**Hand-over after the visit to the science museum**

The museum wants a dome-headed greeter robot for its lobby. It should roll up to families, look at them, blink, raise a sign in either hand, speak, and show text and pictures. They need one for the next season and expect to order about one a year for partner museums. The aim is EUR 35,000 each for parts and shop work, the first one included.

**Where it works**
- Level indoor floor, with open steps on one side.
- Staff push it to the store over a 1:12 ramp, also with dead batteries.
- It must pass a 900 mm clear doorway and be at most 1,050 mm long for the lift, signs included. Height at most 1,400 mm, mass at most 110 kg.

**What visitors see**
- Eyes 850 to 1,150 mm above the floor, level with young children.
- The head turns at least 50 degrees to each side.
- Each hand carries 0.5 kg and moves a sign up and down by at least 60 mm.
- Speech is understood 2 m away in a busy lobby.
- It travels at 0.4 m/s or more.

**What visitors do to it**
- Children pull on a hand with 100 N, lean on it with 150 N at 1 m height, and kick its lower front with 300 N. Nothing may break, and it may not tip.
- No finger may reach the moving face.
- It must stop before it touches a person standing in its way, and before the steps.
- Staff want an emergency stop between 700 and 1,100 mm high.

**Running it**
- Four hours between charges. Their charger gives 24 V and 4 A, and charging is overnight.
- Their own technician, with hand tools, must be able to change batteries or electronics within half an hour.

# The design

Positions are in mm: z is the height above the floor, y runs to the rear from the dome's axis, x sideways.

**1. Loads that a lobby full of children sets**

The first estimate of the mass was 82 kg, but a sum over the pieces comes to 94 kg. I size everything for 94 kg, a weight of 922 N. The worst cases are 150 N at 1 m (150 N m of tipping), 100 N on a hand, 300 N on the lower front, and a stop from full speed.

**2. Only the head turns, under a fixed dome**

Turning the whole upper body would turn the screen away. It would also swing the hands round at a radius of about 547, far outside the wheels. So the waist is a fixed spacer, and a 630 mm head turns alone under a 778 mm clear dome. At its closest the dome clears the head by 33. The eyes stand at z 986.

The head swings 60 degrees each way, with rubber stops at 65. Taken as 6.3 kg at 0.25 m radius, it needs 0.39 kg m² × 1.05 rad/s / 0.5 s = 0.8 N m. The drive is rated 2 N m. Its 3,000 rpm motor, 50:1 gearhead and 4:1 belt could give 90 degrees/s; 60 are used. The motor stands beside the axis, which leaves the 28 mm bore of the spindle to the cables. Two 6008 bearings carry the spindle.

**3. Wheels outside the body, within the doorway's width**

Wheels inside the 452 mm body would stand at most 408 apart. Pods outside it give 640, and 799 overall with screw heads. Two driven 200 mm wheels and one front caster always stand on three points, so no suspension is needed.

On level floor each wheel needs (18 N rolling + 47 N for 0.5 m/s²) × 0.1 m / 2 = 3.3 N m; each 60 W gearmotor gives 7. Each driven wheel runs between two flange bearings. An Oldham coupling keeps the wheel's load off the gearhead.

I assume the centre of mass 50 behind the dome's axis. The wheels' line is then only 140 behind it, and 922 × 0.14 = 129 N m would let a child tip the robot backward. Rear rollers at y 330 catch it after a 6 degree lean. With the centre of mass taken 450 high, the lean brings it about 50 nearer to them, which leaves 922 × 0.23 = 212 N m. Four more rollers guard the front and sides. They hang 15 above the floor, because the ramp's foot takes 140 / 12 = 12.

**4. Stopping before a person or a step**

The drivers are limited to 0.45 m/s. Sensor, relay and brake take 0.1 s, which is 45 mm. Two spring-applied brakes of 7 N m then give 140 N, or 1.49 m/s², and 68 mm more. That makes 113 mm.

The stop fields need more than that. A scanner that sees a person only on its next turn may take 0.1 s longer, which makes 90 mm. Brakes worn to two thirds of their torque take 102, and I allow 100 for the sensors' error. That makes 292, and fields that ended 130 ahead of the sign would fall 162 short. So the stop fields of scanners and radar are set to reach to y -820. This is 331 ahead of the hands and about 309 ahead of the sign rod's lower end. A radar behind the door covers table edges and leaning children, which floor-level scanners miss. Edge sensors in the nose meet the floor 155 ahead of the trailing caster.

With no power the brakes are on. A knob under the rear hatch pulls both off through one wire. On the ramp the brakes' 140 N hold against 922 / 12 = 77 N. But the knob locks when drawn, and then only the person pushing holds the robot back. A sprung lever at pushing height must replace it, so that the brakes go on when it is let go, with a lock that keeps visitors from freeing the wheels near the steps.

**5. Hands that may be pulled**

0.5 kg at 110 mm asks 0.54 N m. A slip clutch lets go at 3 N m, or 27 N at the ring. A stronger pull turns the arm until its forked hub meets a spacer at 27 degrees. The load then goes through the arm's cheeks into a 10 mm shoulder plate and not into the fairing. I estimate 1 mm of movement at the ball under 100 N, within 2 mm of play to the fairing.

**6. Shells for one robot a year**

Hand-laid glass fibre suits these shapes, but it needs a mould for each shell, and the cost aim has to carry every mould on one robot. So:
- bowl and head are spun aluminium;
- the lower body is a rolled 2 mm sheet;
- its top and the pods are 3 mm ABS, formed over simple tools;
- chest, arm fairings, nose and eye sockets are printed in PA12, which allows ledges, bosses and hollow backs without tools.

The front cover's middle is a ribbed channel between two cheeks. A strut stands 0.5 from the caster's pad, so a kick passes into the frame.

**7. A dome that never comes out quite to size**

A formed acrylic dome may stray 0.5%, about 2 on the radius. An 8 mm wide seat carries any such dome, and twelve foam pads centre it. The rim band is an open strip with slotted holes, and a short closer laps over its ends. The dome's own holes are 6 mm for M4 screws, for heat movement.

**8. Power and electronics on two drawers**

Two sealed 12 V, 33 Ah lead batteries weigh 20 kg. A lithium pack would save more than half of that, but costs more and takes weight from where it steadies the robot. Lead serves the price.

Batteries and electronics each lie on a drawer behind the hatch. Every circuit that leaves a drawer, except the two fans', passes a blind-mate connector. Two contactors cut the wheels' supply; the safety relay cuts the head's and arms'.

**9. Cables**

One trunk climbs through the 76 mm bore of the waist and branches to screen, arms and head. The head's leads pass through the spindle with free length to take the twist, so no slip ring is needed.

**Making**
- Frame: 25 × 3 square tube in 6063-T6, sawn, drilled with vents for the weld, welded, then drilled for the rest.
- Plates, brackets and drawers: 5052-H32, laser-cut, bent where needed.
- Posts, spindle, housing and hubs: 6061-T6, turned or milled.
- Axles and stop pin: C45. Arm shafts and hand stems: stainless 303.
- Door and side panels: ABS, routed from plate.
- Bought: gearmotors, wheels, caster, bearings, belts, servos, screen, scanners, radar, computer and relay.

**Assembly and service**
1. Bolt the frame to the base plate; fit wheels, drives, caster and rollers.
2. Add top plate and waist spacer, and lower the body shell over the frame.
3. Screw on the front cover through the hatch opening, then add body top and pods.
4. Set the bowl with its chest on the waist, bolt it down through the floor plate with its posts, and add the shoulder plate.
5. Set each arm drive on its dowels, then add ball, stem, fairing and ring.
6. Fit screen, door and the deck with the head drive.
7. Build the face on its plate; add head shell, dome, band and closer.
8. Slide in both drawers and close the hatch.

For service, six hatch screws, two fan leads and two screws free a drawer. It stops about 395 out; two stop screws let it come right out.

**Check against the brief**
- Doorway 900: met, 799.
- Length 1,050: met as drawn, about 925 from sign rod to stop button. To be checked with the front contact edge: if it yields by a full stop's 113 ahead of the sign, the length is 925 + 113 = 1,038, which leaves 12 for the pressed edge. With worn brakes a stop takes 45 + 102 = 147, and an edge that yields by so much would make 1,072, which is 22 too long. The rear edge is not in these sums: if it has to yield by a creep's 33 behind the stop button, even 1,038 becomes 1,071, which is 21 too long. The edges' design has to settle both.
- Height 1,400: met, 1,235.
- Mass 110 kg: met on the estimates of 82 and 94 kg; to be weighed.
- Eye height: met, 986.
- Head 50 degrees: met, 60.
- Hand travel 60: met, 77 for the tall sign, whose hand rises only 16 degrees and drops 25, and 62 for the card on the right stem.
- 0.5 kg a hand: met, 0.54 N m of 3.
- Speed 0.4 m/s: met, 0.45, once the first 500 of a start forward are behind it.
- Speech at 2 m: to be tested, with two 90 mm speakers.
- Blinking: met, each lid turns 88 degrees between open and shut on its own servo.
- Text and pictures: met by the 12.1 inch screen in the chest.
- Stop before a person: missed as drawn. On paper the stop fields need 292 of 309 driving forward, which is to be tested with the sensors bought. But there is no bumper, so a missed contact shows only as a rise in motor current. A soft contact edge at front and rear must also stop the wheels through the safety relay; in front it must stand ahead of hands and sign, which would otherwise touch first, and its depth has to be worked out. Driving backward, only two ultrasonic sensors look out, and they report to the computer alone. A rear sensor whose stop field acts on the relay has to be added.
- Stop before steps: to be tested. With the caster trailing it needs 113 of 155, and 147 with worn brakes. Just after reversing the caster points forward and the lead is only 85, so the robot starts slowly. Over the first 500 of every start forward the wheel drivers hold it to 0.2 m/s, which needs 20 + 13 = 33. Nothing senses when the caster has swung round. With 35 of trail, from 1 degree off dead ahead to 10 degrees short of trailing, it takes 35 × ln(tan 89.5° / tan 5°) = 251. I take about twice that, and the distance has to be measured. Backward it creeps at 0.2 m/s.
- Ramp: missed as drawn, because with the knob locked only the person pushing holds the robot back. The sprung lever's place, the way of its cable past the drawers and its lock have to be worked out. Still to be tested are both the pushing force and the clearance, which has only 3 to spare on paper.
- Pull, lean and kick: to be tested.
- No finger at the face: met by the screwed dome, whose edge sits on a gasket all round and leaves no gap.
- Emergency stop height: met, 780.
- Four hours: to be tested. The control rail takes at most 4.7 A × 4 h = 19 Ah, which leaves 14 Ah for the motion board, the wheel drivers and the motors, less what lead loses at this rate.
- Overnight charge: to be tested, 33 / 4 = 8.3 h plus the final taper.
- Change within half an hour: to be tested.
- EUR 35,000: not costed. Lead batteries, shells from simple tools or none, and bought running gear serve it. Parts and shop work have to be priced before release.
- Ready for the next season: not shown. It needs a schedule with the suppliers' delivery times and the changes named below.

**Before it rolls among children**

The model that follows still lacks the contact edges, the rear sensor with a stop field and the sprung brake lever. All three hold up its release.

design.py (build123d, millimetres) builds the pieces and their assembly, and ends with product, the parts list, where each made piece names the folder of its shop programs. Its other words: bodies: what moves as one, the first standing still; joins: how the copies of a body hold; joints: a tree, each at 0 in the pose drawn; stops: copies that meet at the end of a range; couples: gears, screws, belts and cables; rolls: how it runs on the floor; cables: drawn only; order: each copy with the way it comes from, and how far; show: about six seconds of the product at work; along: threaded on before the wire is fixed; yearly: how many are made in a year; spec: the ratings, loads, sizes and flows of such a product; drives: what moves each axis; tools: tool points with their payload. Part 1 of 6:

FILE: design.py
"""Techno Tsukumaru, a museum greeter robot. It faces -y; its right hand is at -x."""
import math
from functools import cache

from build123d import *

# ---- Sphere: dome, rim and bowl
SPHERE_R, EQUATOR = 390, 850
DOME_R, DOME_WALL, DOME_SKIRT, DOME_Z = 389, 3, 7, 846
DOME_SCATTER = 0.005                               # of a formed piece's size: 2 on the radius, which seat, pads and band take up
GASKET_T, SEAT_T, SEAT_W = 3, 1, 8                 # the gasket is squeezed to 2 between the dome and its seat
BAND_T, BAND_Z, BAND_H, BAND_END = 1, 852, 16, 12
BAND_SCREWS, CLOSER_SCREWS = range(120, 421, 60), (60, 120)      # the band is open at the back, and a short strip laps over its ends
RIM_ANGLES, RIM_SCREW_Z, DOME_HOLE = range(0, 360, 60), 861, 6
DOME_PAD_T, DOME_PAD_H, DOME_PAD_W, DOME_PAD_LEAD, DOME_PAD_PITCH = 8, 12, 10, 4, 18      # foam, squeezed to 6 between each rim block and the dome
RING_Z, RING_T, RING_R, RING_BORE_R = 866, 3, 382, 296
BOWL_WALL, BOWL_DEPTH, BOWL_CORNER = 1.5, 335, 12
BOWL_NOTCH = [(200, -351), (150, -351), (150, -288)]      # half of the cut-out behind the chest
NOTCH_R, ARM_HOLE, ARM_HOLE_SHIFT, ARM_HOLE_RISE, BRIDGE_W, BRIDGE_T = 12, 140, 3, 2, 328, 1
BOND, SHELL_BOND = 0.08, 0.25                      # glue lines on printed faces and on the spun bowl
BLEND_SINK = 2                                     # the blends of chest and fairings run out so far under the bowl's face, and so end bluntly
BLOCK_W, BLOCK_R, BLOCK_LEDGE_R, BLOCK_FOOT, BLOCK_TAKE_UP = 30, 379.7, 346, 812, 3
CONTROL_ANGLES, CONTROL_DIP = (90, 99, 81), 10     # stop, reset and key on the bowl's back, 780 above the floor

# ---- Chest, door and screen
CHEST_W, CHEST_H, CHEST_Z, CHEST_Y, CHEST_CORNER, CHEST_BLEND = 340, 321, 688.5, -373, 14, 10
CHEST_PEGS, CHEST_PEG_D = [(144.7, 740), (132, 631.5)], 10      # they place the chest in the bowl's notch
PRINT_WALL = 3
DOOR_W, DOOR_H, DOOR_T, DOOR_GAP, DOOR_EDGE = 338, 318, 14, 2.5, 6
WINDOW_W, WINDOW_H, WINDOW_R, WINDOW_EDGE, SCREEN_Z = 236, 266, 9, 2, 694
BEZEL_W, BEZEL_H, BEZEL_T = 244, 292, 2
BEZEL_SCREWS, BEZEL_SINK = [(x, z) for x in (-116.5, 116.5) for z in (-138, 138)], 6.1
SCREEN_PLAY, SCREEN_FOAM, SCREEN_SET = 3, 3, 2     # the foam is squeezed from 3 to 2
LIT_W, LIT_H = 184, 246                            # 12.1 inch, 4:3
DISPLAY_W, DISPLAY_H, DISPLAY_T, VESA, VESA_Z = 215, 280, 30, 75, 720      # VESA 75
HINGE_X, HINGE_Y, HINGE_D, HINGE_H, HINGE_DZ, HINGE_LEAF = -173.5, -378, 6, 50, (-92, 92), 2
HINGE_SCREW_X, HINGE_SCREW_DZ, HINGE_PILOT, HINGE_PILOT_DEPTH = -158, (6, 19), 2.2, 11
LOCK_X, LOCK_D, LOCK_HEAD, PLUG_D, CAM_REACH, CAM_W, CAM_T, CAM_SQUARE = 143, 16, 22, 11, 19, 14, 2, 7
LOCK_SINK_D, LOCK_SINK = 28, 3
LOCK_WAY, CAM_PLAY, CAM_WASHER = 25, 0.7, (4.3, 12, 1)      # ISO 7093
MIC_AT, MIC_D = (120, -350), 10
RADAR_W, RADAR_H, RADAR_T, RADAR_PITCH, RADAR_THREAD = 60, 17, 15, 48, 9      # it looks out through the door, under the screen
DOOR_SWING, STAY_R, STAY_W, STAY_T, STAY_Z = 100, 115, 16, 4, 841      # the stay is a quadrant about the hinge
STAY_HOOK, STAY_CATCH, STAY_FOOT, STAY_SCREWS = 10, 14, (151, 10), (130, 144)      # from the hinge

# ---- Arms. In an arm's own frame x runs outward along the shaft and -y toward the hand
ARM_X, ARM_Y, ARM_Z = 237, -350, 677
ARM_POSE, WRIST_POSE, ARM_SWING = (2, 6), (-70, 0), 25        # right, left
FAIRING_R, FAIRING_Y, FAIRING_EDGE, FAIRING_BLEND, WEB_R, WEB_ANGLE = 81, -374, 21, 14, 26, 112
BALL_R, BALL_WALL, BALL_BACK, BALL_FLAT, BALL_PLAY = 60, 2.5, 8, 58, 2
FELT_Y, FELT_T, FELT_D, FELT_BORE = -365, 3, 128, 116.6
COLLAR_D, COLLAR_T, BOSS_D, BOSS_L, STEM_D = 30, 3, 22, 8, 14
BALL_BORE, BALL_PAD_T, BALL_PAD_SET = 18.4, 3, 2.4      # the stem's collar clamps the ball on the hub through a rubber pad
PIN_D, PIN_L, STEM_GROOVE = 12, 9, (10, 2.8, 6.2)  # the pin in the ring; its groove's root, start and end
HAND_REACH, HAND_D, HAND_BORE, HAND_H = 110, 58, 40, 22
STEM_SEAT_D, STEM_M, STEM_THREAD, STEM_RUN_OUT = 18, 10, 12, 3
STEM_KEY, STEM_KEY_DEPTH, STEM_PILOT, STEM_PILOT_DEPTH = 6.05, 8, 6.2, 10.5      # a socket in the pin's end for a 6 mm hexagon key, ISO 2936; 15 N m
ARM_STOP, FORK_R, FORK_T = 27, 43, 10
HUB_W, HUB_H, HUB_NOSE, HUB_TAIL, ARM_SHAFT_D, ARM_SHAFT_X, SHAFT_FLAT = 23, 25, 34, 16, 12, (-42, 22), 0.8
CHEEK_T, CHEEK_H, INNER_CHEEK_X, OUTER_CHEEK_X, CHEEK_L = 12, 48, -44, 12, 192
SPACER_Y, SPACER_D, CHEEK_BOLT_Y, SENSOR_PITCH = (36, 80), 14, (108, 182), 38
DOWEL_Y, DOWEL_D, DOWEL_L, DOWEL_TIGHT, DOWEL_SLIP, DOWEL_DEPTH = (117, 174), 4, 14, 3.98, 4.1, 6      # ISO 2338: pressed into the shoulder plate, free in the cheek
B6001, ARM_SEAT, SHIM_T, MAGNET_D, MAGNET_H = (12, 28, 8), 27.99, 0.5, 6, 3      # bearing 6001 in an N7 seat
ARM_TEETH, ARM_CENTRES, ARM_TAKE_UP = (28, 14), 147, 2        # HTD 400-5M-10
GM_D, GM_L, GM_PILOT, GM_PCD, GM_SHAFT_D, GM_SHAFT_L = 42, 100, 25, 35, 8, 35       # 42 mm planetary gearmotor
BELT_PITCH, BELT_W, BELT_T, PITCH_LINE = 5, 10, 1.7, 0.57     # HTD 5M

# ---- Head. Its frame lies at the centre of its sphere, level with its foot
HEAD_R, HEAD_Z, HEAD_H, HEAD_WALL, HEAD_CORNER, HEAD_SWING = 315, 884, 215, 1.2, 6, 60
HEAD_ROOM = HEAD_R - HEAD_WALL - 1                 # the face's fittings stay 1 clear of the shell
EYE_X, EYE_Y, EYE_Z, EYE_D = 146, -82, 102, 160
EYEBALL_R, WHITE_D, PUPIL_D, EYE_FLOOR, EYE_DISH = 84, 94, 46, 66, 14
LID_R, LID_T, LID_W, LID_TAIL, LID_POSE, LID_OPEN = 87.5, 2, 100, 55, (68, 88), 88
LID_SLOT, LID_SLIT, LID_LIP = (48, 64), (53.5, 61.5), 10       # radii: the left eye's dark arc and the right eye's slit; the lip behind the slit
SERVO_L, SERVO_W, SERVO_H, SERVO_TOP, SERVO_OFFSET, SERVO_EAR = 40, 20, 37, -57, 10, 9
SERVO_HOLES = [(y, SERVO_OFFSET - SERVO_L / 2 + z) for y in (-5, 5) for z in (-24, 24)]      # a standard servo's ears, 48 x 10
DISC_D, DISC_T, DISC_HOLES = 20, 3, [(0, -7), (0, 7)]         # servo horn, M3 on a 14 circle
LAMP_D, LAMP_PITCH, LAMP_GAP, LAMP_PLUG = 70, 58, 8, (0, -22)
NOSE_W, NOSE_H, NOSE_Z, LENS_D, LENS_Z, CAMERA_Y, CAMERA_W = 42, 58, 119, 34, 110, -262, 38
NOSE_ARCS = (55, 35, 6)
MOUTH_W, MOUTH_H, MOUTH_Z, MOUTH_CUTTER, MOUTH_BAR, MOUTH_DEPTH = 140, 8, 12, 50, 2, 3
CAP_Z, CAP_D, CAP_FRONT, CAP_WALL, CAP_PANE_T = 251, 377, -62, 2.5, 2
CAP_SCREWS = [(side * x, z) for side in (-1, 1) for x, z in ((114, 266), (136, 262))]
RADIO_AT = (70, -20)
CAP_POST_D, CAP_POST_BORE, CAP_POST_BOLTS = 56, 16, [(-18, 0), (18, 0)]
GROMMET_HOLE, GROMMET_BORE, GROMMET_D = 12, 9, 17  # for the radio's lead, under the cap post
LUG_W, LUG_L, LUG_H, LUG_AT = 46, 36, 10, [(-110, 8), (110, 8)]
HEAD_PLATE_Z, HEAD_PLATE_T, HEAD_PLATE_R, HEAD_POST_D = 2, 3, 313, 14

# ---- Head drive
DECK_R, DECK_T, DECK_SCREW_R = 368, 3, 357
B6008, SPINDLE_BORE, SPINDLE_FLANGE, SPINDLE_PCD, SPINDLE_SEAT, SPINDLE_TAIL = (40, 68, 15), 28, 80, 64, 46, 36
FLANGE_T, UPPER_BEARING_Z, LOWER_BEARING_Z, LOCKNUT_H, TAIL_L = 8, 839, 790, 9, 12
HOUSING_D, HOUSING_FLANGE, HOUSING_PCD, HOUSING_SHOULDER, ENCODER_PCD, ENCODER_H, ENCODER_THREAD = 88, 124, 106, 62, 78, 24, 8
HEAD_TEETH, HEAD_CENTRES, BELT_TAKE_UP, HEAD_PULLEY_Z, PULLEY_L = (72, 18), 156.6, 6, 858, 20      # HTD 550-5M-10
MOTOR_PLATE, MOTOR_PLATE_SCREWS, MOTOR_WINDOW = (90, 56, 4), [(x, y) for x in (-36, 36) for y in (-16, 16)], 50
STOP_R, STOP_PIN_D, STOP_PIN_L, STOP_PIN_THREAD, STOP_ANGLE, BUFFER_D, BUFFER_H, BUFFER_STUD = 250, 12, 22, 10, 65, 20, 25, 12

# ---- Upper frame
FLOOR_R, PLATE_T, SHOULDER_Z, SHOULDER_T, POST_D, UPPER_POST_D, TRUNK_D = 160, 6, 643, 10, 20, 16, 76
LOWER_POSTS = [(x, y) for x in (-70, 70) for y in (-122, 122)]
UPPER_POSTS = [(-60, -190), (60, -190), (-170, 140), (170, 140)]
SHOULDER_OUTLINE = [(56, -300), (56, -251), (208, -251), (208, -150), (104, -70), (90, 90), (184, 126), (184, 154)]
SHOULDER_WINDOW = (120, 180, 22)                   # width, length and y: the way for the cables
DISPLAY_FOOT = [(x, y) for x in (-40, 40) for y in (-285, -262)]
GUIDE_D, GUIDE_H, GUIDE_SLOT = 9, 3.5, 10          # shoulder screws that the screen's bracket slides under
BOARD_W, BOARD_L, BOARD_AT, STANDOFF_H, PORT_Z = 140, 90, (0, -130), 16, 718
BOARD_PORTS = {"right arm": (-42, -37), "head": (0, -37), "left arm": (42, -37), "power": (-46, 37), "right lid": (-14, 38), "left lid": (2, 38), "right lamp": (24, 38), "left lamp": (44, 38),
               "right angle": (-63, -16), "head angle": (-63, 12), "left angle": (63, -16), "home": (63, 12), "usb": (-22, 10)}
BOARD_HOLES = [(x, y) for x in (-65, 65) for y in (-40, 40)]
WAIST_D, WAIST_HOLE, WAIST_NECK, WAIST_FLANGE, WAIST_PCD = 150, 156, 104, 14, 126

# ---- Lower body
BODY_W, BODY_FRONT, BODY_BACK, BODY_CORNER, SKIRT_Z, BODY_SEAM, BODY_TOP, BODY_EDGE = 452, -238, 352, 36, 35, 485, 514, 25
SHELL_T, FORMED_WALL, DRAFT = 2, 3, 3
PANEL_Y, PANEL_Z, PANEL_L, PANEL_H, PANEL_T, PANEL_R, PANEL_EDGE = 46, 375, 412, 124, 9, 12, 5
VENT_Y, VENT_L, VENT_W, VENT_DZ = -16, 172, 10, (-15, 15)
GRIP_Y, GRIP_L, GRIP_W, GRIP_H, GRIP_DZ = 220, 36, 6, 2, (-44, -30, -16, -2)
RIB_Y, RIB_L, RIB_R, RIB_Z = -68, 184, 9, (252, 285)
POD_TOE, POD_BACK, POD_TOP, POD_SLOPE, POD_BROW, POD_HEEL, POD_EDGE = -86, 369, 270, 59, 150, 28, 16
POD_SCREW_DY, POD_SCREW_Z, POD_PILLAR = (-100, 100), 82, 10
ARCH_T, ARCH_Z, ARCH_HOLE = 6, 50, 9               # the arch in a pod's open side
ARCH_LEG_Y = BODY_BACK - BODY_CORNER               # its rear leg starts where the body's side rounds off
ARCH_WINDOW = [(-12, 0), (-12, 85), (75, 222), (262, 222), (ARCH_LEG_Y, 120), (ARCH_LEG_Y, 0)]
CORNER_KEY = (28, 15, 5)                           # inner radius, depth in the shell and height in the body's top
NOSE_Y, TONGUE_W, TONGUE_TOP, FRONT_CHEEK_X, FRONT_CHEEK_TOP, FRONT_CHEEK_EDGE = -387, 102, 322, 102, 344, 28
NOSE_LINE = [(NOSE_Y, 110), (-378, 154), (-360, 192), (-334, 221), (-290, 254)]
TONGUE_WAVE, WAVE_STEPS, FRONT_CHEEK_TIP = [(-256, 286), (-240, TONGUE_TOP + 6)], 16, 25
TONGUE_LAP, TONGUE_LEDGE, TONGUE_RIBS = 17, 4, (35, 38, 52, 66, 82, 107, 132, 158, 184, 208, 229, 248, 270)      # its webs' depth, the cheeks' ledges, its ribs' heights
TONGUE_STRUT, TONGUE_STRUT_GAP, CASTER_ROOM = (88, 132), 0.5, (89, 80)      # width and height of the rib that meets the caster pad; radius and height of the caster's swing
CHEEK_SCREWS = [(95, z) for z in (100, 190, 250)]      # a driver reaches them between the frame's rails
FRONT_PANEL_W, FRONT_PANEL_Z, FRONT_PANEL_T, FRONT_PANEL_R, FRONT_PANEL_WAIST = 304, 355, 2, 20, 32
INTAKE_Z, INTAKE_D, INTAKE_HOLE, INTAKE_RINGS = 365, 82, 3, [(10, 6), (20, 12), (30, 18), (39, 24)]
HORN_X, HORN_Z, HORN_D, HORN_Y, HORN_FLANGE_R = 52, 474, 98, -306, 63
HORN_RING_D, HORN_RING_BORE, HORN_RING_LIP, HORN_RING_L = 102, 86, 4, 10
SPEAKER_D, GRILLE_T, HORN_BUSH = 90, 7, 12
HORN_SCREWS = [(side * x, 452) for side in (-1, 1) for x in (HORN_X - 36, HORN_X + 36)]
HATCH_W, HATCH_H, HATCH_Z, HATCH_LAP = 378, 345, 288, 14
HATCH_SCREWS = [(x, HATCH_Z + z) for x in (-182, 182) for z in (-150, 0, 150)]
RELEASE_AT, CHARGE_AT, SONAR_AT = (0, 92), (60, 92), [(-120, 92), (120, 92)]      # under the hatch
RELEASE_BODY, RELEASE_EYE, RELEASE_STROKE = 20, 32, 7      # depths of the knob's body and of its rod's eye, and its stroke
PANEL_HOLE, FAN_W, FAN_T, FAN_PITCH, GUARD_WIRE, OUTLET_Z = 22.3, 80, 20, 71.5, 1.6, (395, 250)      # both fans are on the hatch, and blow out
CASTER_GAP_W, CASTER_GAP_Z, AXLE_GAP_Z = 152, 168, 140
SKIRT_SCREW_X, SKIRT_SCREW_Y, SKIRT_PLAY, SKIRT_THREAD = 187, -199, 0.1, 10      # two at each front corner, where the skirt springs over the base plate's lobes
SILL_SCREW_X, SILL_LOBE_W, SILL_LOBE_RAMP = 30, 18, 7      # two more lobes and screws, one each side of the rear seam, hold the skirt against the brake wire's pull on the knob

# ---- Frame and running gear
BASE_Z, BASE_T, TUBE, TUBE_WALL = 42, 6, 25, 3
RIVET_NUT_D, RIVET_NUT_L, WELD_VENT = {5: 7, 6: 9}, 14, 3
FRAME_FRONT, FRAME_BACK, FRAME_TOP, CROSS_HOLE_X, RAIL_HOLE_DY = -200, 314, 455, 150, (-200, 0, 200)
TOP_RAIL_Y, TOP_PLATE_T, TOP_WINDOW = 87.5, 6, (60, 126, 120)      # a window's width, length and x
SHELL_SCREW_Y, SHELL_SCREW_Z, SHELL_GAP, SHELL_SLOT = -30, 200, 2.5, 4      # gap and slots take up the weldment's tolerance
WHEEL_X, WHEEL_Y, WHEEL_D, TYRE_W, TYRE_T, AXLE_D, AXLE_X, KEY_W = 320, 190, 200, 40, 14, 20, (-89, 56), 6
KEYS = [(0, 40), (-76, 20)]                        # middle and length along the axle, DIN 6885
WHEEL_HUB_L, CLIP_D, CLIP_T, CLIP_GROOVE = 45, 19, 1.2, 1.3      # DIN 471 circlips place the wheel, 1.4 clear of each bearing
UCFL_H, UCFL_PITCH, UCFL_L, UCFL_D, UCFL_FLANGE = 33.3, 90, 113, 60, 11
CRADLE_W, CRADLE_L, CRADLE_H, CRADLE_T, BEND_R = 117, 244, 90, 5, 7
CRADLE_BOLTS = [(x, y) for x in (-30, 30) for y in (-108, 108)]
DRIVE_X, DRIVE_FLANGE, DRIVE_PCD, DRIVE_PILOT, DRIVE_SHAFT_D, DRIVE_SHAFT_L = 183, 80, 94, 34, 15, 32
LEVER_REACH, LEVER_DEPTH = 52, 112                 # the brake's release lever, from the motor's axis and face
MOUNT_T, MOUNT_W, MOUNT_FOOT, MOUNT_BOLTS = 4, 130, 70, [(x, y) for x in (-62, -42) for y in (-53, 53)]
COUPLING_D, COUPLING_L, COUPLING_X, COUPLING_HUB = 40, 66, 190, 25
CASTER_Y, CASTER_H, CASTER_D, CASTER_W, CASTER_TRAIL, CASTER_PAD_T, CASTER_PAD_Y = -290, 128, 100, 32, 35, 10, -350
CASTER_BOLTS = [(x, y) for x in (-40, 40) for y in (-30, 30)]
ROLLER_D, ROLLER_CLEAR, ROLLER_PITCH, ROLLER_PLATE = 25, 15, 44, 2.5      # anti-tip rollers; a 1:12 ramp asks 12 of clearance
ROLLERS = {"rear": (110, 330), "front": (190, -165), "toe": (322, 22)}      # the front ones shade the scanners only under the nose
NOSE_EDGE_X, NOSE_EDGE_Y, NOSE_EDGE_Z, NOSE_EDGE_TILT = 75, -320, 90, 45      # floor-edge sensors; they look forward, and meet the floor 155 ahead of the caster's tread
EDGE_BRACKET_W, EDGE_BRACKET_T, EDGE_BRACKET_SEAT, EDGE_BRACKET_SCREW = 24, 2, 25, (6, -341)      # the seat: from the sensor's face
WHEEL_EDGE_X, WHEEL_EDGE_Y = 365, (25, 338)        # and outside each wheel's track, 165 ahead of it and 148 behind
SCANNER_AT, SCANNER_W, SCANNER_H, SCANNER_HEAD, SCANNER_DROP = [(-340, -22), (340, -22)], 50, 22, 44, 28      # in the pods' toes, 28 above the floor; wheel and toe roller lie in the blind quarter
BASE_WINDOWS = [(350, 165, 0, -8), (170, 150, 0, 210), (90, 60, -105, -132), (90, 60, 105, -132)]      # width, length, x and y

# ---- Drawers for the batteries and the electronics
RUNNER_Z, RUNNER_X, RUNNER_W, RUNNER_H, RUNNER_WALL, RUNNER_L = (146, 345), 171, 20, 30, 2, 515      # undersides and outer faces of channels 30 x 20 x 2
RUNNER_STOP, GLIDE_W, GLIDE_T, STUB_L, DRAWER_SCREW_X = (165, 15), 16, 0.5, 61, 143.5      # the stop screw's x, and its way from the runner's end
TRAY_W, TRAY_L, TRAY_T, TRAY_LIP, TRAY_BEND, TRAY_PLAY = 336, 500, 3, 17, 4, 1
TRAY_HORN, TRAY_LEAD_IN = (100, 25), (10, 6)       # the lips' high front ends run under the runners' upper flanges, and meet the stop screws
DOCKS = {"battery": (0, 48, 0), "right": (-80, 124, 1), "left": (80, 124, 1)}      # docking connectors: x, width and drawer
DOCK_L, DOCK_H, DOCK_EAR, DOCK_EAR_T, DOCK_NOSE = 36, 36, 14, 5, (14, 15)
BATTERY_W, BATTERY_L, BATTERY_H, BATTERY_X, BATTERY_Y, STRAP_T, STRAP_W, STRAP_EAR, STRAP_BEND = 130, 195, 165, 67, 90, 2, 25, 16, 4
BATTERY_PLAY, PAD_T, PAD_SET, CHOCK, HANDLE_WELL, HANDLE = 2, 6, 4, (12, 150, 6), (90, 110, 34), (24, 8)
UNITS = {      # x, y, width, length, height; all but the last stand on the electronics tray
    "Computer": (-65, 205, 160, 120, 36), "Converter 12 V": (75, 205, 60, 100, 30),
    "Safety relay": (-107, 66, 84, 100, 23), "Fuse block": (-12, 66, 92, 100, 35), "Battery guard": (64, 66, 48, 80, 30), "Amplifier": (122, 66, 55, 80, 25),
    "Shunt regulator": (0, -62, 41, 94, 35), "First contactor": (-50, -62, 45, 50, 36), "Second contactor": (50, -62, 45, 50, 36),
    "Right driver": (-114, -62, 70, 100, 35), "Left driver": (114, -62, 70, 100, 35), "Sensor distributor": (0, -135, 96, 50, 24)}
UNIT_EAR, UNIT_BASE, UNIT_RIM, STRIP_RISE, WAY_PITCH = 10, 2, 12, 4, 8
LOW_Z, LOOM_Z, TRUNK_Z, HARNESS_Z = 112, 417, 426, 442      # cables run under the batteries, on the tray, over it to the waist, and to the docks

# ---- Signs
PLACARD_W, PLACARD_H, PLACARD_T, PLACARD_LEAN, ROD_D, ROD_WALL, ROD_BELOW, ROD_ABOVE = 252, 160, 1, 6, 12, 1, 425, 140      # the rod outweighs the card, so the sign hangs upright
CARD_W, CARD_H, CARD_T, CARD_AT, CARD_TILT, CARD_EYES = 162, 100, 1, (-236, -424, 503), 9, [(-68, 28), (68, 28)]
STRIP_W, STRIP_H, STRIP_AT, BUBBLE_W, BUBBLE_H, BUBBLE_AT = 288, 48, (-24, 556), 104, 64, (156, 806)

# ---- What follows from the sizes above
SIDES = (-1, 1)                                    # right, left
BASE_TOP, WHEEL_Z, BODY_Y = BASE_Z + BASE_T, WHEEL_D / 2, (BODY_FRONT + BODY_BACK) / 2
SKIRT_SCREW_Z, LOBE_INSET = BASE_Z + BASE_T / 2, SHELL_T + SKIRT_PLAY
RAIL_X, FRAME_Y = BODY_W / 2 - SHELL_T - SHELL_GAP - TUBE / 2, (FRAME_FRONT + FRAME_BACK) / 2
RAIL_L, CROSS_L, FRAME_POST_L = FRAME_BACK - FRAME_FRONT, 2 * RAIL_X - TUBE, FRAME_TOP - BASE_TOP - 2 * TUBE
END_Y = (FRAME_FRONT + TUBE / 2, FRAME_BACK - TUBE / 2)
OUTRIGGER_Z, RUNNER_Y = CASTER_H + CASTER_PAD_T + TUBE / 2, FRAME_FRONT + TUBE
TRAY_Z, TRAY_FRONT = [z + RUNNER_WALL + GLIDE_T for z in RUNNER_Z], RUNNER_Y + TRAY_PLAY
TRAY_TOP, DOCK_RAIL_Z = [z + TRAY_T for z in TRAY_Z], [z + OUTRIGGER_Z - RUNNER_Z[0] for z in RUNNER_Z]
TRAY_UNITS = list(UNITS)[:-1]
OUTRIGGER_L = FRAME_FRONT - CASTER_PAD_Y - 10
WAIST_Z, BOWL_Z, DECK_Z = FRAME_TOP + TOP_PLATE_T, EQUATOR - BOWL_DEPTH, EQUATOR - DECK_T
WAIST_H, FLOOR_Z, SHOULDER_TOP = BOWL_Z - WAIST_Z, BOWL_Z + BOWL_WALL, SHOULDER_Z + SHOULDER_T
LOWER_POST_L, UPPER_POST_L = SHOULDER_Z - FLOOR_Z - PLATE_T, DECK_Z - SHOULDER_TOP
HEAD_FLOOR, SPINDLE_Z = HEAD_PLATE_Z + HEAD_PLATE_T, HEAD_Z + HEAD_PLATE_Z
HEAD_POST_L, CAP_POST_L = HEAD_H - HEAD_WALL - HEAD_FLOOR, CAP_Z - HEAD_H
CHEEK_GAP = OUTER_CHEEK_X - INNER_CHEEK_X - CHEEK_T
DOOR_BACK = CHEST_Y - DOOR_GAP
CRADLE_X = WHEEL_X + CRADLE_W / 2 + CRADLE_T
POD_INNER, POD_OUTER = BODY_W / 2 + 0.5, CRADLE_X + POD_PILLAR + FORMED_WALL
STRAP_Y = BATTERY_L / 2 + BATTERY_PLAY + STRAP_T + STRAP_EAR
WAIST_ANGLES, CROSS_ANGLES, DIAGONALS = range(0, 360, 60), range(0, 360, 90), range(45, 360, 90)
PITCH = {3: 0.5, 4: 0.7, 5: 0.8, 6: 1, 8: 1.25, 10: 1.5}
CLEAR = {3: 3.4, 3.5: 3.8, 4: 4.5, 5: 5.5, 6: 6.6, 8: 9, 10: 11}
CENTRE_DEPTH = 3.5                                 # a lathe centre's hole, 60 degrees
CENTRE_D = 2 * CENTRE_DEPTH * math.tan(math.radians(30))
PILOT = {2.9: 2.3, 3.5: 2.7}
UP, DOWN = (Align.CENTER, Align.CENTER, Align.MIN), (Align.CENTER, Align.CENTER, Align.MAX)


# ======================================================================= features that many pieces share
def polar(r, angles, centre=(0, 0)):
    return [(centre[0] + r * math.cos(math.radians(a)), centre[1] + r * math.sin(math.radians(a))) for a in angles]


def square(pitch, centre=(0, 0)):
    return [(centre[0] + x * pitch / 2, centre[1] + y * pitch / 2) for x in SIDES for y in SIDES]


def both_sides(half):
    """An outline that is symmetric about x = 0, from its half at +x."""
    return [*half, *((-x, y) for x, y in reversed(half))]


def top(z):
    return Plane.XY.offset(z)


def front(y):
    """The plane at y that looks forward; its coordinates are x, z."""
    return Plane.XZ.offset(-y)


def flank(x):
    """The plane at x that looks toward +x; its coordinates are y, z."""
    return Plane.YZ.offset(x)


def spots(plane, points, flip=False):
    """Places on a plane, with z along its normal or against it."""
    return [plane.location * Pos(*p) * Rot(180 * flip, 0, 0) for p in points]


def bore(places, d, depth):
    with Locations(*places):
        Cylinder(d / 2, depth, align=DOWN, mode=Mode.SUBTRACT)


def boss(places, d, height):
    with Locations(*places):
        Cylinder(d / 2, height, align=UP)


def drilled(places, d, depth):
    """A blind hole that ends in the drill's point."""
    bore(places, d, depth)
    with Locations(*(place * Pos(0, 0, -depth) for place in places)):
        Cone(0, d / 2, 0.3 * d, align=DOWN, mode=Mode.SUBTRACT)


def tapped(places, d, depth):
    """A blind thread, and the tap drill's hole three pitches deeper."""
    bore(places, d, depth)
    drilled(places, d - PITCH[d], depth + 3 * PITCH[d])


def pierce(points, d):
    """Round holes in the sketch that is being drawn."""
    with Locations(*points):
        Circle(d / 2, mode=Mode.SUBTRACT)


def block(xs, ys, zs, mode=Mode.ADD):
    with Locations((sum(xs) / 2, sum(ys) / 2, sum(zs) / 2)):
        Box(*(abs(b - a) for a, b in (xs, ys, zs)), mode=mode)


def turn(*points, mode=Mode.ADD):
    """Revolves a half section of (diameter, z) points about z."""
    with BuildSketch(Plane.XZ) as half:
        Polygon(*((d / 2, z) for d, z in points), align=None)
    revolve(half.sketch, Axis.Z, mode=mode)


def sleeve(d, hole, length, edge=0.5):
    """A round piece from z = 0 up, with its outer edges broken."""
    turn((hole, 0), (d - 2 * edge, 0), (d, edge), (d, length - edge), (d - 2 * edge, length), (hole, length))


def bent_section(plane, line, thickness, radius):
    """The section of a bent sheet whose middle runs through the points of line."""
    with BuildSketch(plane) as section:
        with BuildLine():
            FilletPolyline(*line, radius=radius + thickness / 2)
        trace(line_width=thickness)
    return section.sketch


def mirrored(part):
    with BuildPart() as p:
        add(mirror(part, Plane.YZ, mode=Mode.PRIVATE))
    return p.part


# ======================================================================= sphere
def sphere_zone(r, height, corner):
    """A hemisphere with its top cut flat at height, and the edge rounded."""
    with BuildPart() as p:
        with BuildSketch(Plane.XZ) as half:
            Circle(r)
            Rectangle(r + 1, height, align=Align.MIN, mode=Mode.INTERSECT)
            fillet(half.vertices().group_by(Axis.Y)[-1].sort_by(Axis.X)[-1], corner)
        revolve(axis=Axis.Z)
    return p.part


def make_dome():
    with BuildPart() as p:
        Sphere(DOME_R)
        Sphere(DOME_R - DOME_WALL, mode=Mode.SUBTRACT)
        split(bisect_by=top(DOME_SKIRT))
        bore(rim_places(DOME_R + 1, RIM_SCREW_Z - DOME_Z), DOME_HOLE, 10)
    return p.part


def rim_places(r, z, angles=RIM_ANGLES):
    return [Rot(0, 0, a) * Pos(r, 0, z) * Rot(0, 90, 0) for a in angles]


def band_travel(screws, angle):
    """How far a screw may lie along its slot, when the dome's girth strays either way from the strip's middle."""
    return round(2 * DOME_SCATTER * DOME_R * math.radians(abs(angle - (screws[0] + screws[-1]) / 2)))


def rim_strip(r, screws):
    """An open strip that is drawn round the dome, whatever its girth, and held by the screws at these angles."""
    end = math.degrees(BAND_END / r)
    with BuildPart() as p:
        with BuildSketch(Plane.XZ.rotated((0, 0, screws[0] - end))):
            with Locations((r, 0)):
                Rectangle(BAND_T, BAND_H, align=Align.MIN)
        revolve(axis=Axis.Z, revolution_arc=screws[-1] - screws[0] + 2 * end)
        for a, at in zip(screws, rim_places(r, RIM_SCREW_Z - BAND_Z, screws)):
            with BuildSketch(Plane(at)):
                SlotCenterToCenter(band_travel(screws, a), CLEAR[4], rotation=90)
            extrude(amount=2 * BAND_T, both=True, mode=Mode.SUBTRACT)
    return p.part


def make_rim_band():
    return rim_strip(DOME_R, BAND_SCREWS)


def make_band_closer():
    return rim_strip(DOME_R + BAND_T, CLOSER_SCREWS)


@cache
def make_dome_pad():
    """Drawn flat: x outward from the rim block, y down from the deck ring. Its sloping top leads the dome's edge in."""
    with BuildPart() as p:
        with BuildSketch():
            Polygon((0, 0), (DOME_PAD_T - DOME_PAD_LEAD, 0), (DOME_PAD_T, DOME_PAD_LEAD), (DOME_PAD_T, DOME_PAD_H), (0, DOME_PAD_H), align=None)
        extrude(amount=DOME_PAD_W)
    return p.part


def flat_ring(r, width, t):
    with BuildPart() as p:
        with BuildSketch():
            Circle(r)
            Circle(r - width, mode=Mode.SUBTRACT)
        extrude(amount=t)
    return p.part


def make_dome_gasket():
    return flat_ring(DOME_R, DOME_WALL, GASKET_T)


def make_dome_seat():
    """Bonded on the rim blocks, the rim bridge and the bowl's edge: a ledge that carries a small dome as well as a large one."""
    return flat_ring(SPHERE_R, SEAT_W, SEAT_T)


def make_deck_ring():
    return flat_ring(RING_R, RING_R - RING_BORE_R, RING_T)


def make_rim_bridge():
    """Lies on the chest, and carries the dome's seat across the bowl's notch."""
    with BuildPart() as p:
        with BuildSketch():
            Circle(SPHERE_R)
            Circle(DECK_R + 1.5, mode=Mode.SUBTRACT)
            with Locations((0, BOWL_NOTCH[0][1] - 0.5)):
                Rectangle(BRIDGE_W, SPHERE_R, align=(Align.CENTER, Align.MAX), mode=Mode.INTERSECT)
        extrude(amount=BRIDGE_T)
    return p.part


def bowl_notch():
    with BuildSketch() as notch:
        Polygon(*both_sides([(BOWL_NOTCH[0][0], -SPHERE_R - 30), *BOWL_NOTCH]), align=None)
        fillet(notch.vertices().group_by(Axis.Y)[-1], NOTCH_R)
    return notch.sketch


def arm_holes():
    """Square to the bowl, and centred on each arm's drive where that goes through it, half lifted off its dowels."""
    x, z = ARM_X - ARM_HOLE_SHIFT, ARM_Z + ARM_HOLE_RISE - EQUATOR
    points = [Vector(side * x, -math.sqrt(SPHERE_R ** 2 - x ** 2 - z ** 2), z) for side in SIDES]
    return [Plane(at, z_dir=at).location for at in points]


def control_places(r):
    return [Rot(0, 0, a) * Rot(0, CONTROL_DIP, 0) * Pos(r, 0, 0) * Rot(0, 90, 0) for a in CONTROL_ANGLES]


def make_bowl():
    with BuildPart() as p:
        add(sphere_zone(SPHERE_R, BOWL_DEPTH, BOWL_CORNER), rotation=(180, 0, 0))
        add(sphere_zone(SPHERE_R - BOWL_WALL, BOWL_DEPTH - BOWL_WALL, BOWL_CORNER - BOWL_WALL), rotation=(180, 0, 0), mode=Mode.SUBTRACT)
        extrude(bowl_notch(), SPHERE_R, both=True, mode=Mode.SUBTRACT)
        bore(arm_holes(), ARM_HOLE, 20)
        bore(control_places(SPHERE_R + 1), PANEL_HOLE, 10)
        bore(spots(top(10 - BOWL_DEPTH), [(0, 0)]), TRUNK_D, 20)
        bore(spots(top(10 - BOWL_DEPTH), polar(WAIST_PCD / 2, WAIST_ANGLES)), CLEAR[8], 20)
    return p.part


@cache
def make_rim_block():
    """It carries the deck, the deck ring and a dome screw. Screwed to a slot of the deck, it is slid out against the bowl and bonded there."""
    ledge, foot, crown, wall = DECK_Z - EQUATOR, BLOCK_FOOT - EQUATOR, RING_Z - EQUATOR, DECK_R + BLOCK_TAKE_UP / 2 + 0.5
    with BuildPart() as p:
        with BuildSketch(Plane.XZ):
            Polygon((BLOCK_LEDGE_R, ledge), (BLOCK_LEDGE_R, ledge - 14), (DECK_R + 8, foot), (SPHERE_R, foot), (SPHERE_R, 0), (wall, 0), (wall, ledge), align=None)
            Circle(SPHERE_R - BOWL_WALL - BOND, mode=Mode.INTERSECT)
            with Locations((wall, 0)):
                Rectangle(BLOCK_R + 1 - wall, crown, align=Align.MIN)
        span = math.degrees(BLOCK_W / SPHERE_R)
        add(revolve(axis=Axis.Z, revolution_arc=span, mode=Mode.PRIVATE).rotate(Axis.Z, -span / 2))
        block((BLOCK_R, SPHERE_R), (-BLOCK_W, BLOCK_W), (0, crown), Mode.SUBTRACT)
        bore(spots(top(ledge), [(DECK_SCREW_R, 0)]), 6, 6)
        bore(spots(top(ledge), [(DECK_SCREW_R, 0)]), 5.2, 11)
        bore(rim_places(BLOCK_R, RIM_SCREW_Z - EQUATOR)[:1], 5, 6)
        bore(rim_places(BLOCK_R, RIM_SCREW_Z - EQUATOR)[:1], 4.2, 11)
    return p.part


# ======================================================================= chest, arm fairings and door
def chest_box(wall=0):
    with BuildPart() as p:
        with BuildSketch(front(CHEST_Y + wall)):
            with Locations((0, CHEST_Z - EQUATOR)):
                RectangleRounded(CHEST_W - 2 * wall, CHEST_H - 2 * wall, CHEST_CORNER - wall)
        extrude(amount=CHEST_Y)
    return p.part


def chest_blend():
    """The cove between the chest's sides and the bowl, above the arms."""
    x, r = CHEST_W / 2, CHEST_BLEND
    centre = Vector(x + r, -math.sqrt((SPHERE_R - BLEND_SINK + r) ** 2 - (x + r) ** 2))
    with BuildPart() as p:
        with BuildSketch():
            Polygon((x - 1, centre.Y), centre, centre * 0.95, (x - 1, centre.Y * 0.95), align=None)
            pierce([centre], 2 * r)
        revolve(axis=Axis.X, revolution_arc=30)
        block((0, SPHERE_R), (-SPHERE_R, 0), (-CHEST_CORNER, ARM_Z + FAIRING_R + FAIRING_BLEND + 6 - EQUATOR), Mode.INTERSECT)
        mirror(about=Plane.YZ)
    return p.part


def hinge_holes(way):
    """x, z of the screws in the hinges' lower (-1) or upper (1) leaves, from the door's middle."""
    return [(HINGE_SCREW_X, z + way * dz) for z in HINGE_DZ for dz in HINGE_SCREW_DZ]


STAY_TOP = STAY_Z + STAY_T
STAY_NOTCH = (HINGE_X + STAY_R - STAY_W / 2 - 1.5, HINGE_X + STAY_FOOT[0] + 2), (STAY_TOP - STAY_FOOT[1] - 1, STAY_TOP + 1)      # its x and z, in chest and bezel
STAY_HOLES = [(HINGE_X + r, STAY_TOP - STAY_FOOT[1] / 2) for r in STAY_SCREWS]


RADAR_Y, RADAR_Z = CHEST_Y + PRINT_WALL, CHEST_Z - CHEST_H / 2 + PRINT_WALL      # its face, and its foot
RADAR_SCREWS = [(side * RADAR_PITCH / 2, RADAR_T / 2) for side in SIDES]


def make_chest():
    middle, inside = CHEST_Z - EQUATOR, CHEST_Y + PRINT_WALL
    with BuildPart() as p:
        add(chest_box())
        add(chest_box(PRINT_WALL), mode=Mode.SUBTRACT)
        add(chest_blend())
        Sphere(SPHERE_R + BOND, rotation=(0, 0, 90), mode=Mode.SUBTRACT)
        add(chest_box().split(front(inside)))
        with BuildSketch(front(CHEST_Y)):
            with Locations((0, SCREEN_Z - EQUATOR)):
                RectangleRounded(DISPLAY_W + 2 * SCREEN_PLAY, DISPLAY_H + 2 * SCREEN_PLAY, 2)
            with Locations((LOCK_X, middle)):
                Circle(LOCK_WAY / 2)
                Rectangle(CAM_REACH + 2, CAM_W + 4, align=(Align.MAX, Align.CENTER))
        extrude(amount=-PRINT_WALL, mode=Mode.SUBTRACT)
        screws = [(x, middle + z) for x, z in hinge_holes(-1)] + [(x, SCREEN_Z - EQUATOR + z) for x, z in BEZEL_SCREWS]
        boss(spots(front(inside), screws, flip=True), 9, 8)
        bore(spots(front(CHEST_Y), screws), HINGE_PILOT, HINGE_PILOT_DEPTH)
        for x, z in both_sides(CHEST_PEGS):
            boss(spots(front(inside), [(x, z - EQUATOR)], flip=True), CHEST_PEG_D, 12 - inside - math.sqrt(SPHERE_R ** 2 - x ** 2 - (z - EQUATOR) ** 2))
        xs, zs = STAY_NOTCH
        block(xs, (CHEST_Y, inside), [z - EQUATOR for z in zs], Mode.SUBTRACT)
        block((PRINT_WALL - CHEST_W / 2, xs[0]), (inside, HINGE_Y + STAY_CATCH), (STAY_TOP - 7.5 - EQUATOR, STAY_TOP + 0.5 - EQUATOR))      # the rib that the stay's hook meets
        under = top(middle - CHEST_H / 2)
        boss(spots(under, [MIC_AT]), MIC_D + 5, 7)
        bore(spots(under.offset(7), [MIC_AT]), MIC_D + 0.2, 5)
        bore(spots(under.offset(7), [MIC_AT]), 3, 7)
        block((-RADAR_W / 2, RADAR_W / 2), (CHEST_Y, inside), (RADAR_Z - EQUATOR, middle), Mode.SUBTRACT)      # the radar's window
        bore(spots(under.offset(PRINT_WALL), [(x, RADAR_Y + y) for x, y in RADAR_SCREWS]), CLEAR[3], PRINT_WALL)
    return p.part


def fairing_section():
    """The arm's tube, with the two webs that sweep into the chest's side."""
    axis = (ARM_X, ARM_Z - EQUATOR)
    below = lambda q: (q[0], 2 * axis[1] - q[1])
    (start,), (centre,) = polar(FAIRING_R, [WEB_ANGLE], axis), polar(FAIRING_R + WEB_R, [WEB_ANGLE], axis)
    middle, end = polar(WEB_R, [260, 220], centre)
    with BuildSketch(front(FAIRING_Y)) as section:
        with BuildLine():
            ThreePointArc(start, (ARM_X + FAIRING_R, axis[1]), below(start))
            ThreePointArc(start, middle, end)
            ThreePointArc(below(start), below(middle), below(end))
            Polyline(end, (CHEST_W / 4, end[1]), (CHEST_W / 4, below(end)[1]), below(end))
        make_face()
    return section.sketch


@cache
def make_left_fairing():
    """It is bonded once the arm is in, so that its felt ring centres it on the ball."""
    axis = spots(front(FELT_Y), [(ARM_X, ARM_Z - EQUATOR)])
    with BuildPart() as p:
        extrude(fairing_section(), -FAIRING_Y, dir=(0, 1, 0))
        fillet(p.edges().group_by(Axis.Y)[0].filter_by(GeomType.CIRCLE), FAIRING_EDGE)
        Sphere(SPHERE_R - BLEND_SINK, rotation=(0, 0, 90))
        split(bisect_by=flank(CHEST_W / 2 - 2))
        fillet(p.edges().filter_by(GeomType.BSPLINE).filter_by(lambda e: e.center().X > CHEST_W / 2 - 1), FAIRING_BLEND)
        Sphere(SPHERE_R + SHELL_BOND, rotation=(0, 0, 90), mode=Mode.SUBTRACT)
        split(bisect_by=flank(CHEST_W / 2 + BOND))
        bore(axis, FELT_D + 1, -FAIRING_Y)
        bore([axis[0] * Pos(0, 0, -12)], 2 * (FAIRING_R - PRINT_WALL), -FAIRING_Y)
        with Locations((ARM_X, ARM_Y, ARM_Z - EQUATOR)):
            Sphere(BALL_R + BALL_PLAY, mode=Mode.SUBTRACT)
    return p.part


def make_door():
    """Drawn flat, its back on z = 0."""
    with BuildPart() as p:
        with BuildSketch():
            RectangleRounded(DOOR_W, DOOR_H, CHEST_CORNER)
        extrude(amount=DOOR_T)
        fillet(p.edges().group_by(Axis.Z)[-1], DOOR_EDGE)
        with BuildSketch():
            with Locations((0, SCREEN_Z - CHEST_Z)):
                RectangleRounded(WINDOW_W, WINDOW_H, WINDOW_R)
        extrude(amount=DOOR_T, mode=Mode.SUBTRACT)
        fillet(p.faces().sort_by(Axis.Z)[-1].inner_wires()[0].edges(), WINDOW_EDGE)
        bore(spots(top(DOOR_T), [(LOCK_X, 0)]), LOCK_D + 0.5, DOOR_T)
        bore(spots(top(DOOR_T), [(LOCK_X, 0)]), LOCK_SINK_D, LOCK_SINK)
        drilled(spots(top(0), hinge_holes(1), flip=True), HINGE_PILOT, HINGE_PILOT_DEPTH)
        drilled(spots(top(0), [(x, z - CHEST_Z) for x, z in STAY_HOLES], flip=True), PILOT[3.5], HINGE_PILOT_DEPTH)
    return p.part


def make_door_stay():
    """About the hinge, the door shut: it lies in the chest, above the screen, and its hook meets the chest's rib when the door is open."""
    inner, door = STAY_R - STAY_W / 2, DOOR_BACK - HINGE_Y
    end = DOOR_SWING + math.degrees(math.asin((STAY_CATCH + STAY_HOOK) / inner))
    with BuildPart() as p:
        with BuildSketch(Plane.XZ):
            with Locations((inner, 0)):
                Rectangle(STAY_W, STAY_T, align=Align.MIN)
        revolve(axis=Axis.Z, revolution_arc=end)
        block((0, 2 * STAY_R), (-1, door), (0, STAY_T), Mode.SUBTRACT)
        with BuildSketch(Plane.XY.rotated((0, 0, DOOR_SWING))):
            with Locations((inner - STAY_HOOK - 2, STAY_CATCH)):
                Rectangle(STAY_W, STAY_HOOK, align=Align.MIN)
        extrude(amount=STAY_T)
        block((inner, STAY_FOOT[0]), (door, door + STAY_T), (STAY_T - STAY_FOOT[1], STAY_T))
        bore(spots(front(door), [(x - HINGE_X, z - STAY_Z) for x, z in STAY_HOLES]), CLEAR[3.5], STAY_T)
    return p.part


def make_bezel():
    """Drawn flat, its face on z = 0."""
    with BuildPart() as p:
        with BuildSketch():
            RectangleRounded(BEZEL_W, BEZEL_H, 4)
            RectangleRounded(LIT_W, LIT_H, 1, mode=Mode.SUBTRACT)
            pierce(BEZEL_SCREWS, CLEAR[3])
        extrude(amount=BEZEL_T)
        with Locations(*BEZEL_SCREWS):
            Cone(BEZEL_SINK / 2, 0, BEZEL_SINK / 2, align=UP, mode=Mode.SUBTRACT)
        block(STAY_NOTCH[0], [SCREEN_Z - z for z in STAY_NOTCH[1]], (0, BEZEL_T), Mode.SUBTRACT)
    return p.part


def make_screen_gasket():
    with BuildPart() as p:
        with BuildSketch():
            Rectangle(DISPLAY_W - 4, DISPLAY_H - 4)
            Rectangle(LIT_W + 10, LIT_H + 10, mode=Mode.SUBTRACT)
        extrude(amount=SCREEN_FOAM)
    return p.part


# ======================================================================= lower body
def body_plan(inset=0):
    with BuildSketch() as plan:
        with Locations((0, BODY_Y)):
            RectangleRounded(BODY_W - 2 * inset, BODY_BACK - BODY_FRONT - 2 * inset, BODY_CORNER - inset)
    return plan.sketch


def intake_holes():
    return [(0, INTAKE_Z), *(q for r, n in INTAKE_RINGS for q in polar(r, [360 * k / n for k in range(n)], (0, INTAKE_Z)))]

def make_body_shell():
    with BuildPart() as p:
        extrude(body_plan().moved(Pos(0, 0, SKIRT_Z)), BODY_SEAM - SKIRT_Z)
        extrude(body_plan(SHELL_T), BODY_SEAM, mode=Mode.SUBTRACT)
        with BuildSketch(front(BODY_FRONT)):
            RectangleRounded(CASTER_GAP_W, 2 * CASTER_GAP_Z, 10)
            with Locations((0, INTAKE_Z)):
                Circle(INTAKE_D / 2)
            with Locations(*both_sides(CHEEK_SCREWS), *HORN_SCREWS):
                Circle(CLEAR[3.5] / 2)
            with Locations(*both_sides([(SKIRT_SCREW_X, SKIRT_SCREW_Z)])):
                Circle(CLEAR[3] / 2)
            with Locations(*horn_leads()):
                Circle(HORN_BUSH / 2 + 0.5)
        extrude(amount=-SHELL_T, mode=Mode.SUBTRACT)
        with BuildSketch(flank(0)):
            with Locations((WHEEL_Y, 0)):
                RectangleRounded(CRADLE_L + 4, 2 * AXLE_GAP_Z, 10)
            with Locations(*((VENT_Y, PANEL_Z + dz) for dz in VENT_DZ)):
                RectangleRounded(VENT_L, VENT_W, 3)
            with Locations(*shell_screws()):
                SlotCenterToCenter(SHELL_SLOT, CLEAR[5], rotation=90)
            with Locations((SKIRT_SCREW_Y, SKIRT_SCREW_Z)):
                Circle(CLEAR[3] / 2)
        extrude(amount=BODY_W, both=True, mode=Mode.SUBTRACT)
        with BuildSketch(front(BODY_BACK)):
            with Locations((0, HATCH_Z)):
                RectangleRounded(HATCH_W - 2 * HATCH_LAP, HATCH_H - 2 * HATCH_LAP, 10)
            with Locations(*HATCH_SCREWS):
                Circle(2.7)                        # clinch nuts M4
            with Locations(RELEASE_AT, CHARGE_AT, *SONAR_AT):
                Circle(PANEL_HOLE / 2)
            with Locations(*both_sides([(SILL_SCREW_X, SKIRT_SCREW_Z)])):
                Circle(CLEAR[3] / 2)
        extrude(amount=SHELL_T, mode=Mode.SUBTRACT)
    return p.part


def shell_screws():
    """y, z of the shell's screws, which the pods hide: one in the lower rail, one in the rear post. Their heads carry the pods' arches."""
    return [(SHELL_SCREW_Y, BASE_TOP + TUBE / 2), (END_Y[1], SHELL_SCREW_Z)]


def skirt_screws(inset=0):
    """At the skirt's front corners and under the brake release knob, on the shell's outside or so far inside it."""
    return [*spots(front(BODY_FRONT + inset), both_sides([(SKIRT_SCREW_X, SKIRT_SCREW_Z)])),
            *(at for side in SIDES for at in spots(flank(side * (BODY_W / 2 - inset)), [(SKIRT_SCREW_Y, SKIRT_SCREW_Z)], flip=side < 0)),
            *spots(front(BODY_BACK - inset), both_sides([(SILL_SCREW_X, SKIRT_SCREW_Z)]), flip=True)]


def horn_leads():
    return [(side * HORN_X, HORN_Z - 10) for side in SIDES]


def body_crown(inset=0, below=0):
    """The solid under the body's top, from the seam up, or from so much below it."""
    with BuildPart() as p:
        lean = below * math.tan(math.radians(DRAFT))
        extrude(body_plan(inset - lean).moved(Pos(0, 0, -below)), BODY_TOP - BODY_SEAM - inset + below, taper=DRAFT)
        fillet(p.edges().group_by(Axis.Z)[-1], BODY_EDGE - inset)
    return p.part


def make_body_top():
    with BuildPart() as p:
        add(body_crown())
        add(body_crown(FORMED_WALL), mode=Mode.SUBTRACT)
        split(bisect_by=top(0.1))
        bore(spots(top(BODY_EDGE * 2), [(0, 0)]), WAIST_HOLE, BODY_EDGE * 2)
    return p.part


@cache
def make_corner_key():
    """Bonded into a corner of the shell; its tapered head places the body's top."""
    (r, below, above), shell, crown = CORNER_KEY, BODY_CORNER - SHELL_T - BOND, BODY_CORNER - FORMED_WALL - 0.3
    with BuildPart() as p:
        with BuildSketch(Plane.XZ):
            Polygon((r, -below), (shell, -below), (shell, 0), (crown, 0), (crown - 1, above), (r, above), align=None)
        revolve(axis=Axis.Z, revolution_arc=90)
    return p.part


def pod_side(plane, inset):
    """The pod seen from the side, run on under the floor."""
    run = 1 / math.tan(math.radians(POD_SLOPE))
    foot, brow = (POD_TOE - 2 * SKIRT_Z * run, -SKIRT_Z), (POD_TOE + (POD_TOP - SKIRT_Z) * run, POD_TOP)
    with BuildSketch(plane) as side:
        Polygon(foot, (POD_BACK, -SKIRT_Z), (POD_BACK, POD_TOP), brow, align=None)
        fillet(side.vertices().sort_by_distance(brow)[0], POD_BROW)
        fillet(side.vertices().filter_by(lambda v: v.X > POD_BACK - 1 or v.Y < 0), POD_HEEL)
        if inset:
            offset(amount=-inset)
    return side.sketch


def pod_solid(inset=0, beyond=0):
    """The left pod as a solid that runs on under the floor, and by beyond into the body."""
    with BuildPart() as p:
        side = pod_side(flank(POD_INNER - beyond), inset - beyond * math.tan(math.radians(DRAFT)))
        extrude(side, POD_OUTER - POD_INNER - inset + beyond, taper=DRAFT)
        fillet(p.edges().group_by(Axis.X)[-1], POD_EDGE - inset)
    return p.part


@cache
def make_pod_arch():
    """Drawn flat, y being the height above the floor. It stiffens the pod's open side, and slides onto the heads of the shell's screws.
    Its rear leg closes the gap between pod and body, and keeps hands from the wheel."""
    with BuildSketch() as window:
        Polygon(*ARCH_WINDOW[::-1], align=None)
        fillet(window.vertices(), 20)
    with BuildPart() as p:
        with BuildSketch():
            add(pod_side(Plane.XY, FORMED_WALL + ARCH_T * math.tan(math.radians(DRAFT))))
            add(window.sketch, mode=Mode.SUBTRACT)
            split(bisect_by=front(ARCH_Z), keep=Keep.BOTTOM)
            pierce(shell_screws(), ARCH_HOLE)
        extrude(amount=ARCH_T)
    return p.part


def pod_screws():
    return [(WHEEL_Y + dy, POD_SCREW_Z) for dy in POD_SCREW_DY]


@cache
def make_left_pod():
    with BuildPart() as p:
        add(pod_solid())
        add(pod_solid(FORMED_WALL), mode=Mode.SUBTRACT)
        split(bisect_by=top(SKIRT_Z))
        bore(spots(flank(POD_OUTER), pod_screws()), CLEAR[5], 2 * FORMED_WALL)
    return p.part


@cache
def make_left_panel():
    """Drawn flat, its back on z = 0 and x toward the robot's rear."""
    with BuildPart() as p:
        with BuildSketch():
            RectangleRounded(PANEL_L, PANEL_H, PANEL_R)
        extrude(amount=PANEL_T)
        fillet(p.edges().group_by(Axis.Z)[-1], PANEL_EDGE)
        with BuildSketch(top(PANEL_T)):
            with Locations(*((GRIP_Y - PANEL_Y, dz) for dz in GRIP_DZ)):
                SlotOverall(GRIP_L, GRIP_W)
        extrude(amount=GRIP_H)
        with BuildSketch():
            with Locations(*((VENT_Y - PANEL_Y, dz) for dz in VENT_DZ)):
                RectangleRounded(VENT_L, VENT_W, 3.5)
        extrude(amount=PANEL_T, mode=Mode.SUBTRACT)
    return p.part


@cache
def make_side_rib():
    with BuildPart() as p:
        with BuildSketch():
            SlotOverall(RIB_L, 2 * RIB_R)
            split(bisect_by=Plane.XZ)
        revolve(axis=Axis.X, revolution_arc=-180)
    return p.part


def nose_side(x, upper, tangent, inset=0):
    """The front cover seen from the side, or so far under its face: upright, then the wave of NOSE_LINE and upper, and straight on along tangent."""
    points, ends, rear = [*NOSE_LINE, *upper], ((0, 1), tangent), BODY_FRONT + 90
    if inset:
        face = Spline(*points, tangents=ends, mode=Mode.PRIVATE)
        points = [face @ (k / WAVE_STEPS) + (face % (k / WAVE_STEPS)).rotate(Axis.Z, -90) * inset for k in range(WAVE_STEPS + 1)]
    with BuildSketch(flank(x)) as side:
        with BuildLine():
            wave = Spline(*points, tangents=ends)
            beyond = wave @ 1 + Vector(tangent) * 60
            Polyline(wave @ 1, beyond, (rear, beyond.Y), (rear, 0), (NOSE_Y + inset, 0), wave @ 0)
        make_face()
    return side.sketch


def behind_front():
    """Cuts off what lies inside the body or under its skirt."""
    split(bisect_by=front(BODY_FRONT))
    split(bisect_by=top(SKIRT_Z))


def tongue_layer(outer, inner, x0, x1):
    """What lies between two depths under the tongue's face, from x0 to x1."""
    with BuildPart() as p:
        extrude(nose_side(x0, TONGUE_WAVE, (0, 1), outer), x1 - x0, dir=(1, 0, 0))
        extrude(nose_side(x0, TONGUE_WAVE, (0, 1), inner), x1 - x0, dir=(1, 0, 0), mode=Mode.SUBTRACT)
        behind_front()
        split(bisect_by=top(TONGUE_TOP), keep=Keep.BOTTOM)
    return p.part


def make_tongue():
    """A ribbed channel. Its webs are bonded to the cheeks' inner walls, and bear on their ledges; its strut passes a kick on to the caster pad."""
    half, inside, (strut, level) = TONGUE_W / 2, TONGUE_W / 2 - PRINT_WALL, TONGUE_STRUT
    with BuildPart() as p:
        add(tongue_layer(0, TONGUE_LAP, -half, half))
        with BuildPart(mode=Mode.SUBTRACT):
            add(tongue_layer(PRINT_WALL, TONGUE_LAP + 1, -inside, inside))
            for z in TONGUE_RIBS:
                block((-half, half), (NOSE_Y, BODY_FRONT), (z, z + PRINT_WALL), Mode.SUBTRACT)
        block((-strut / 2, strut / 2), (NOSE_Y + TONGUE_LAP / 2, CASTER_PAD_Y - TONGUE_STRUT_GAP), (level, level + PRINT_WALL))
        with Locations((0, CASTER_Y)):
            Cylinder(*CASTER_ROOM, align=UP, mode=Mode.SUBTRACT)
    return p.part


def cheek_solid(inset):
    wave, (x0, x1) = [(-271, 280), (-261, 312), (BODY_FRONT + 8, FRONT_CHEEK_TOP + 6)], (TONGUE_W / 2 + inset, FRONT_CHEEK_X - inset)
    with BuildPart() as p:
        extrude(nose_side(x0, wave, (0.8, 0.6), inset), x1 - x0, dir=(1, 0, 0))
        fillet(p.edges().group_by(Axis.X)[-1].filter_by(GeomType.LINE, reverse=True).sort_by(SortBy.LENGTH)[-1], FRONT_CHEEK_EDGE - inset)
        with BuildSketch(front(0)) as tip:
            with Locations((x0, FRONT_CHEEK_TOP - inset)):
                Rectangle(FRONT_CHEEK_X, 2 * FRONT_CHEEK_TOP, align=(Align.MIN, Align.MAX))
            fillet(tip.vertices().sort_by_distance((x0, FRONT_CHEEK_TOP))[0], FRONT_CHEEK_TIP - inset)
        extrude(amount=-NOSE_Y + 1, mode=Mode.INTERSECT)
    return p.part
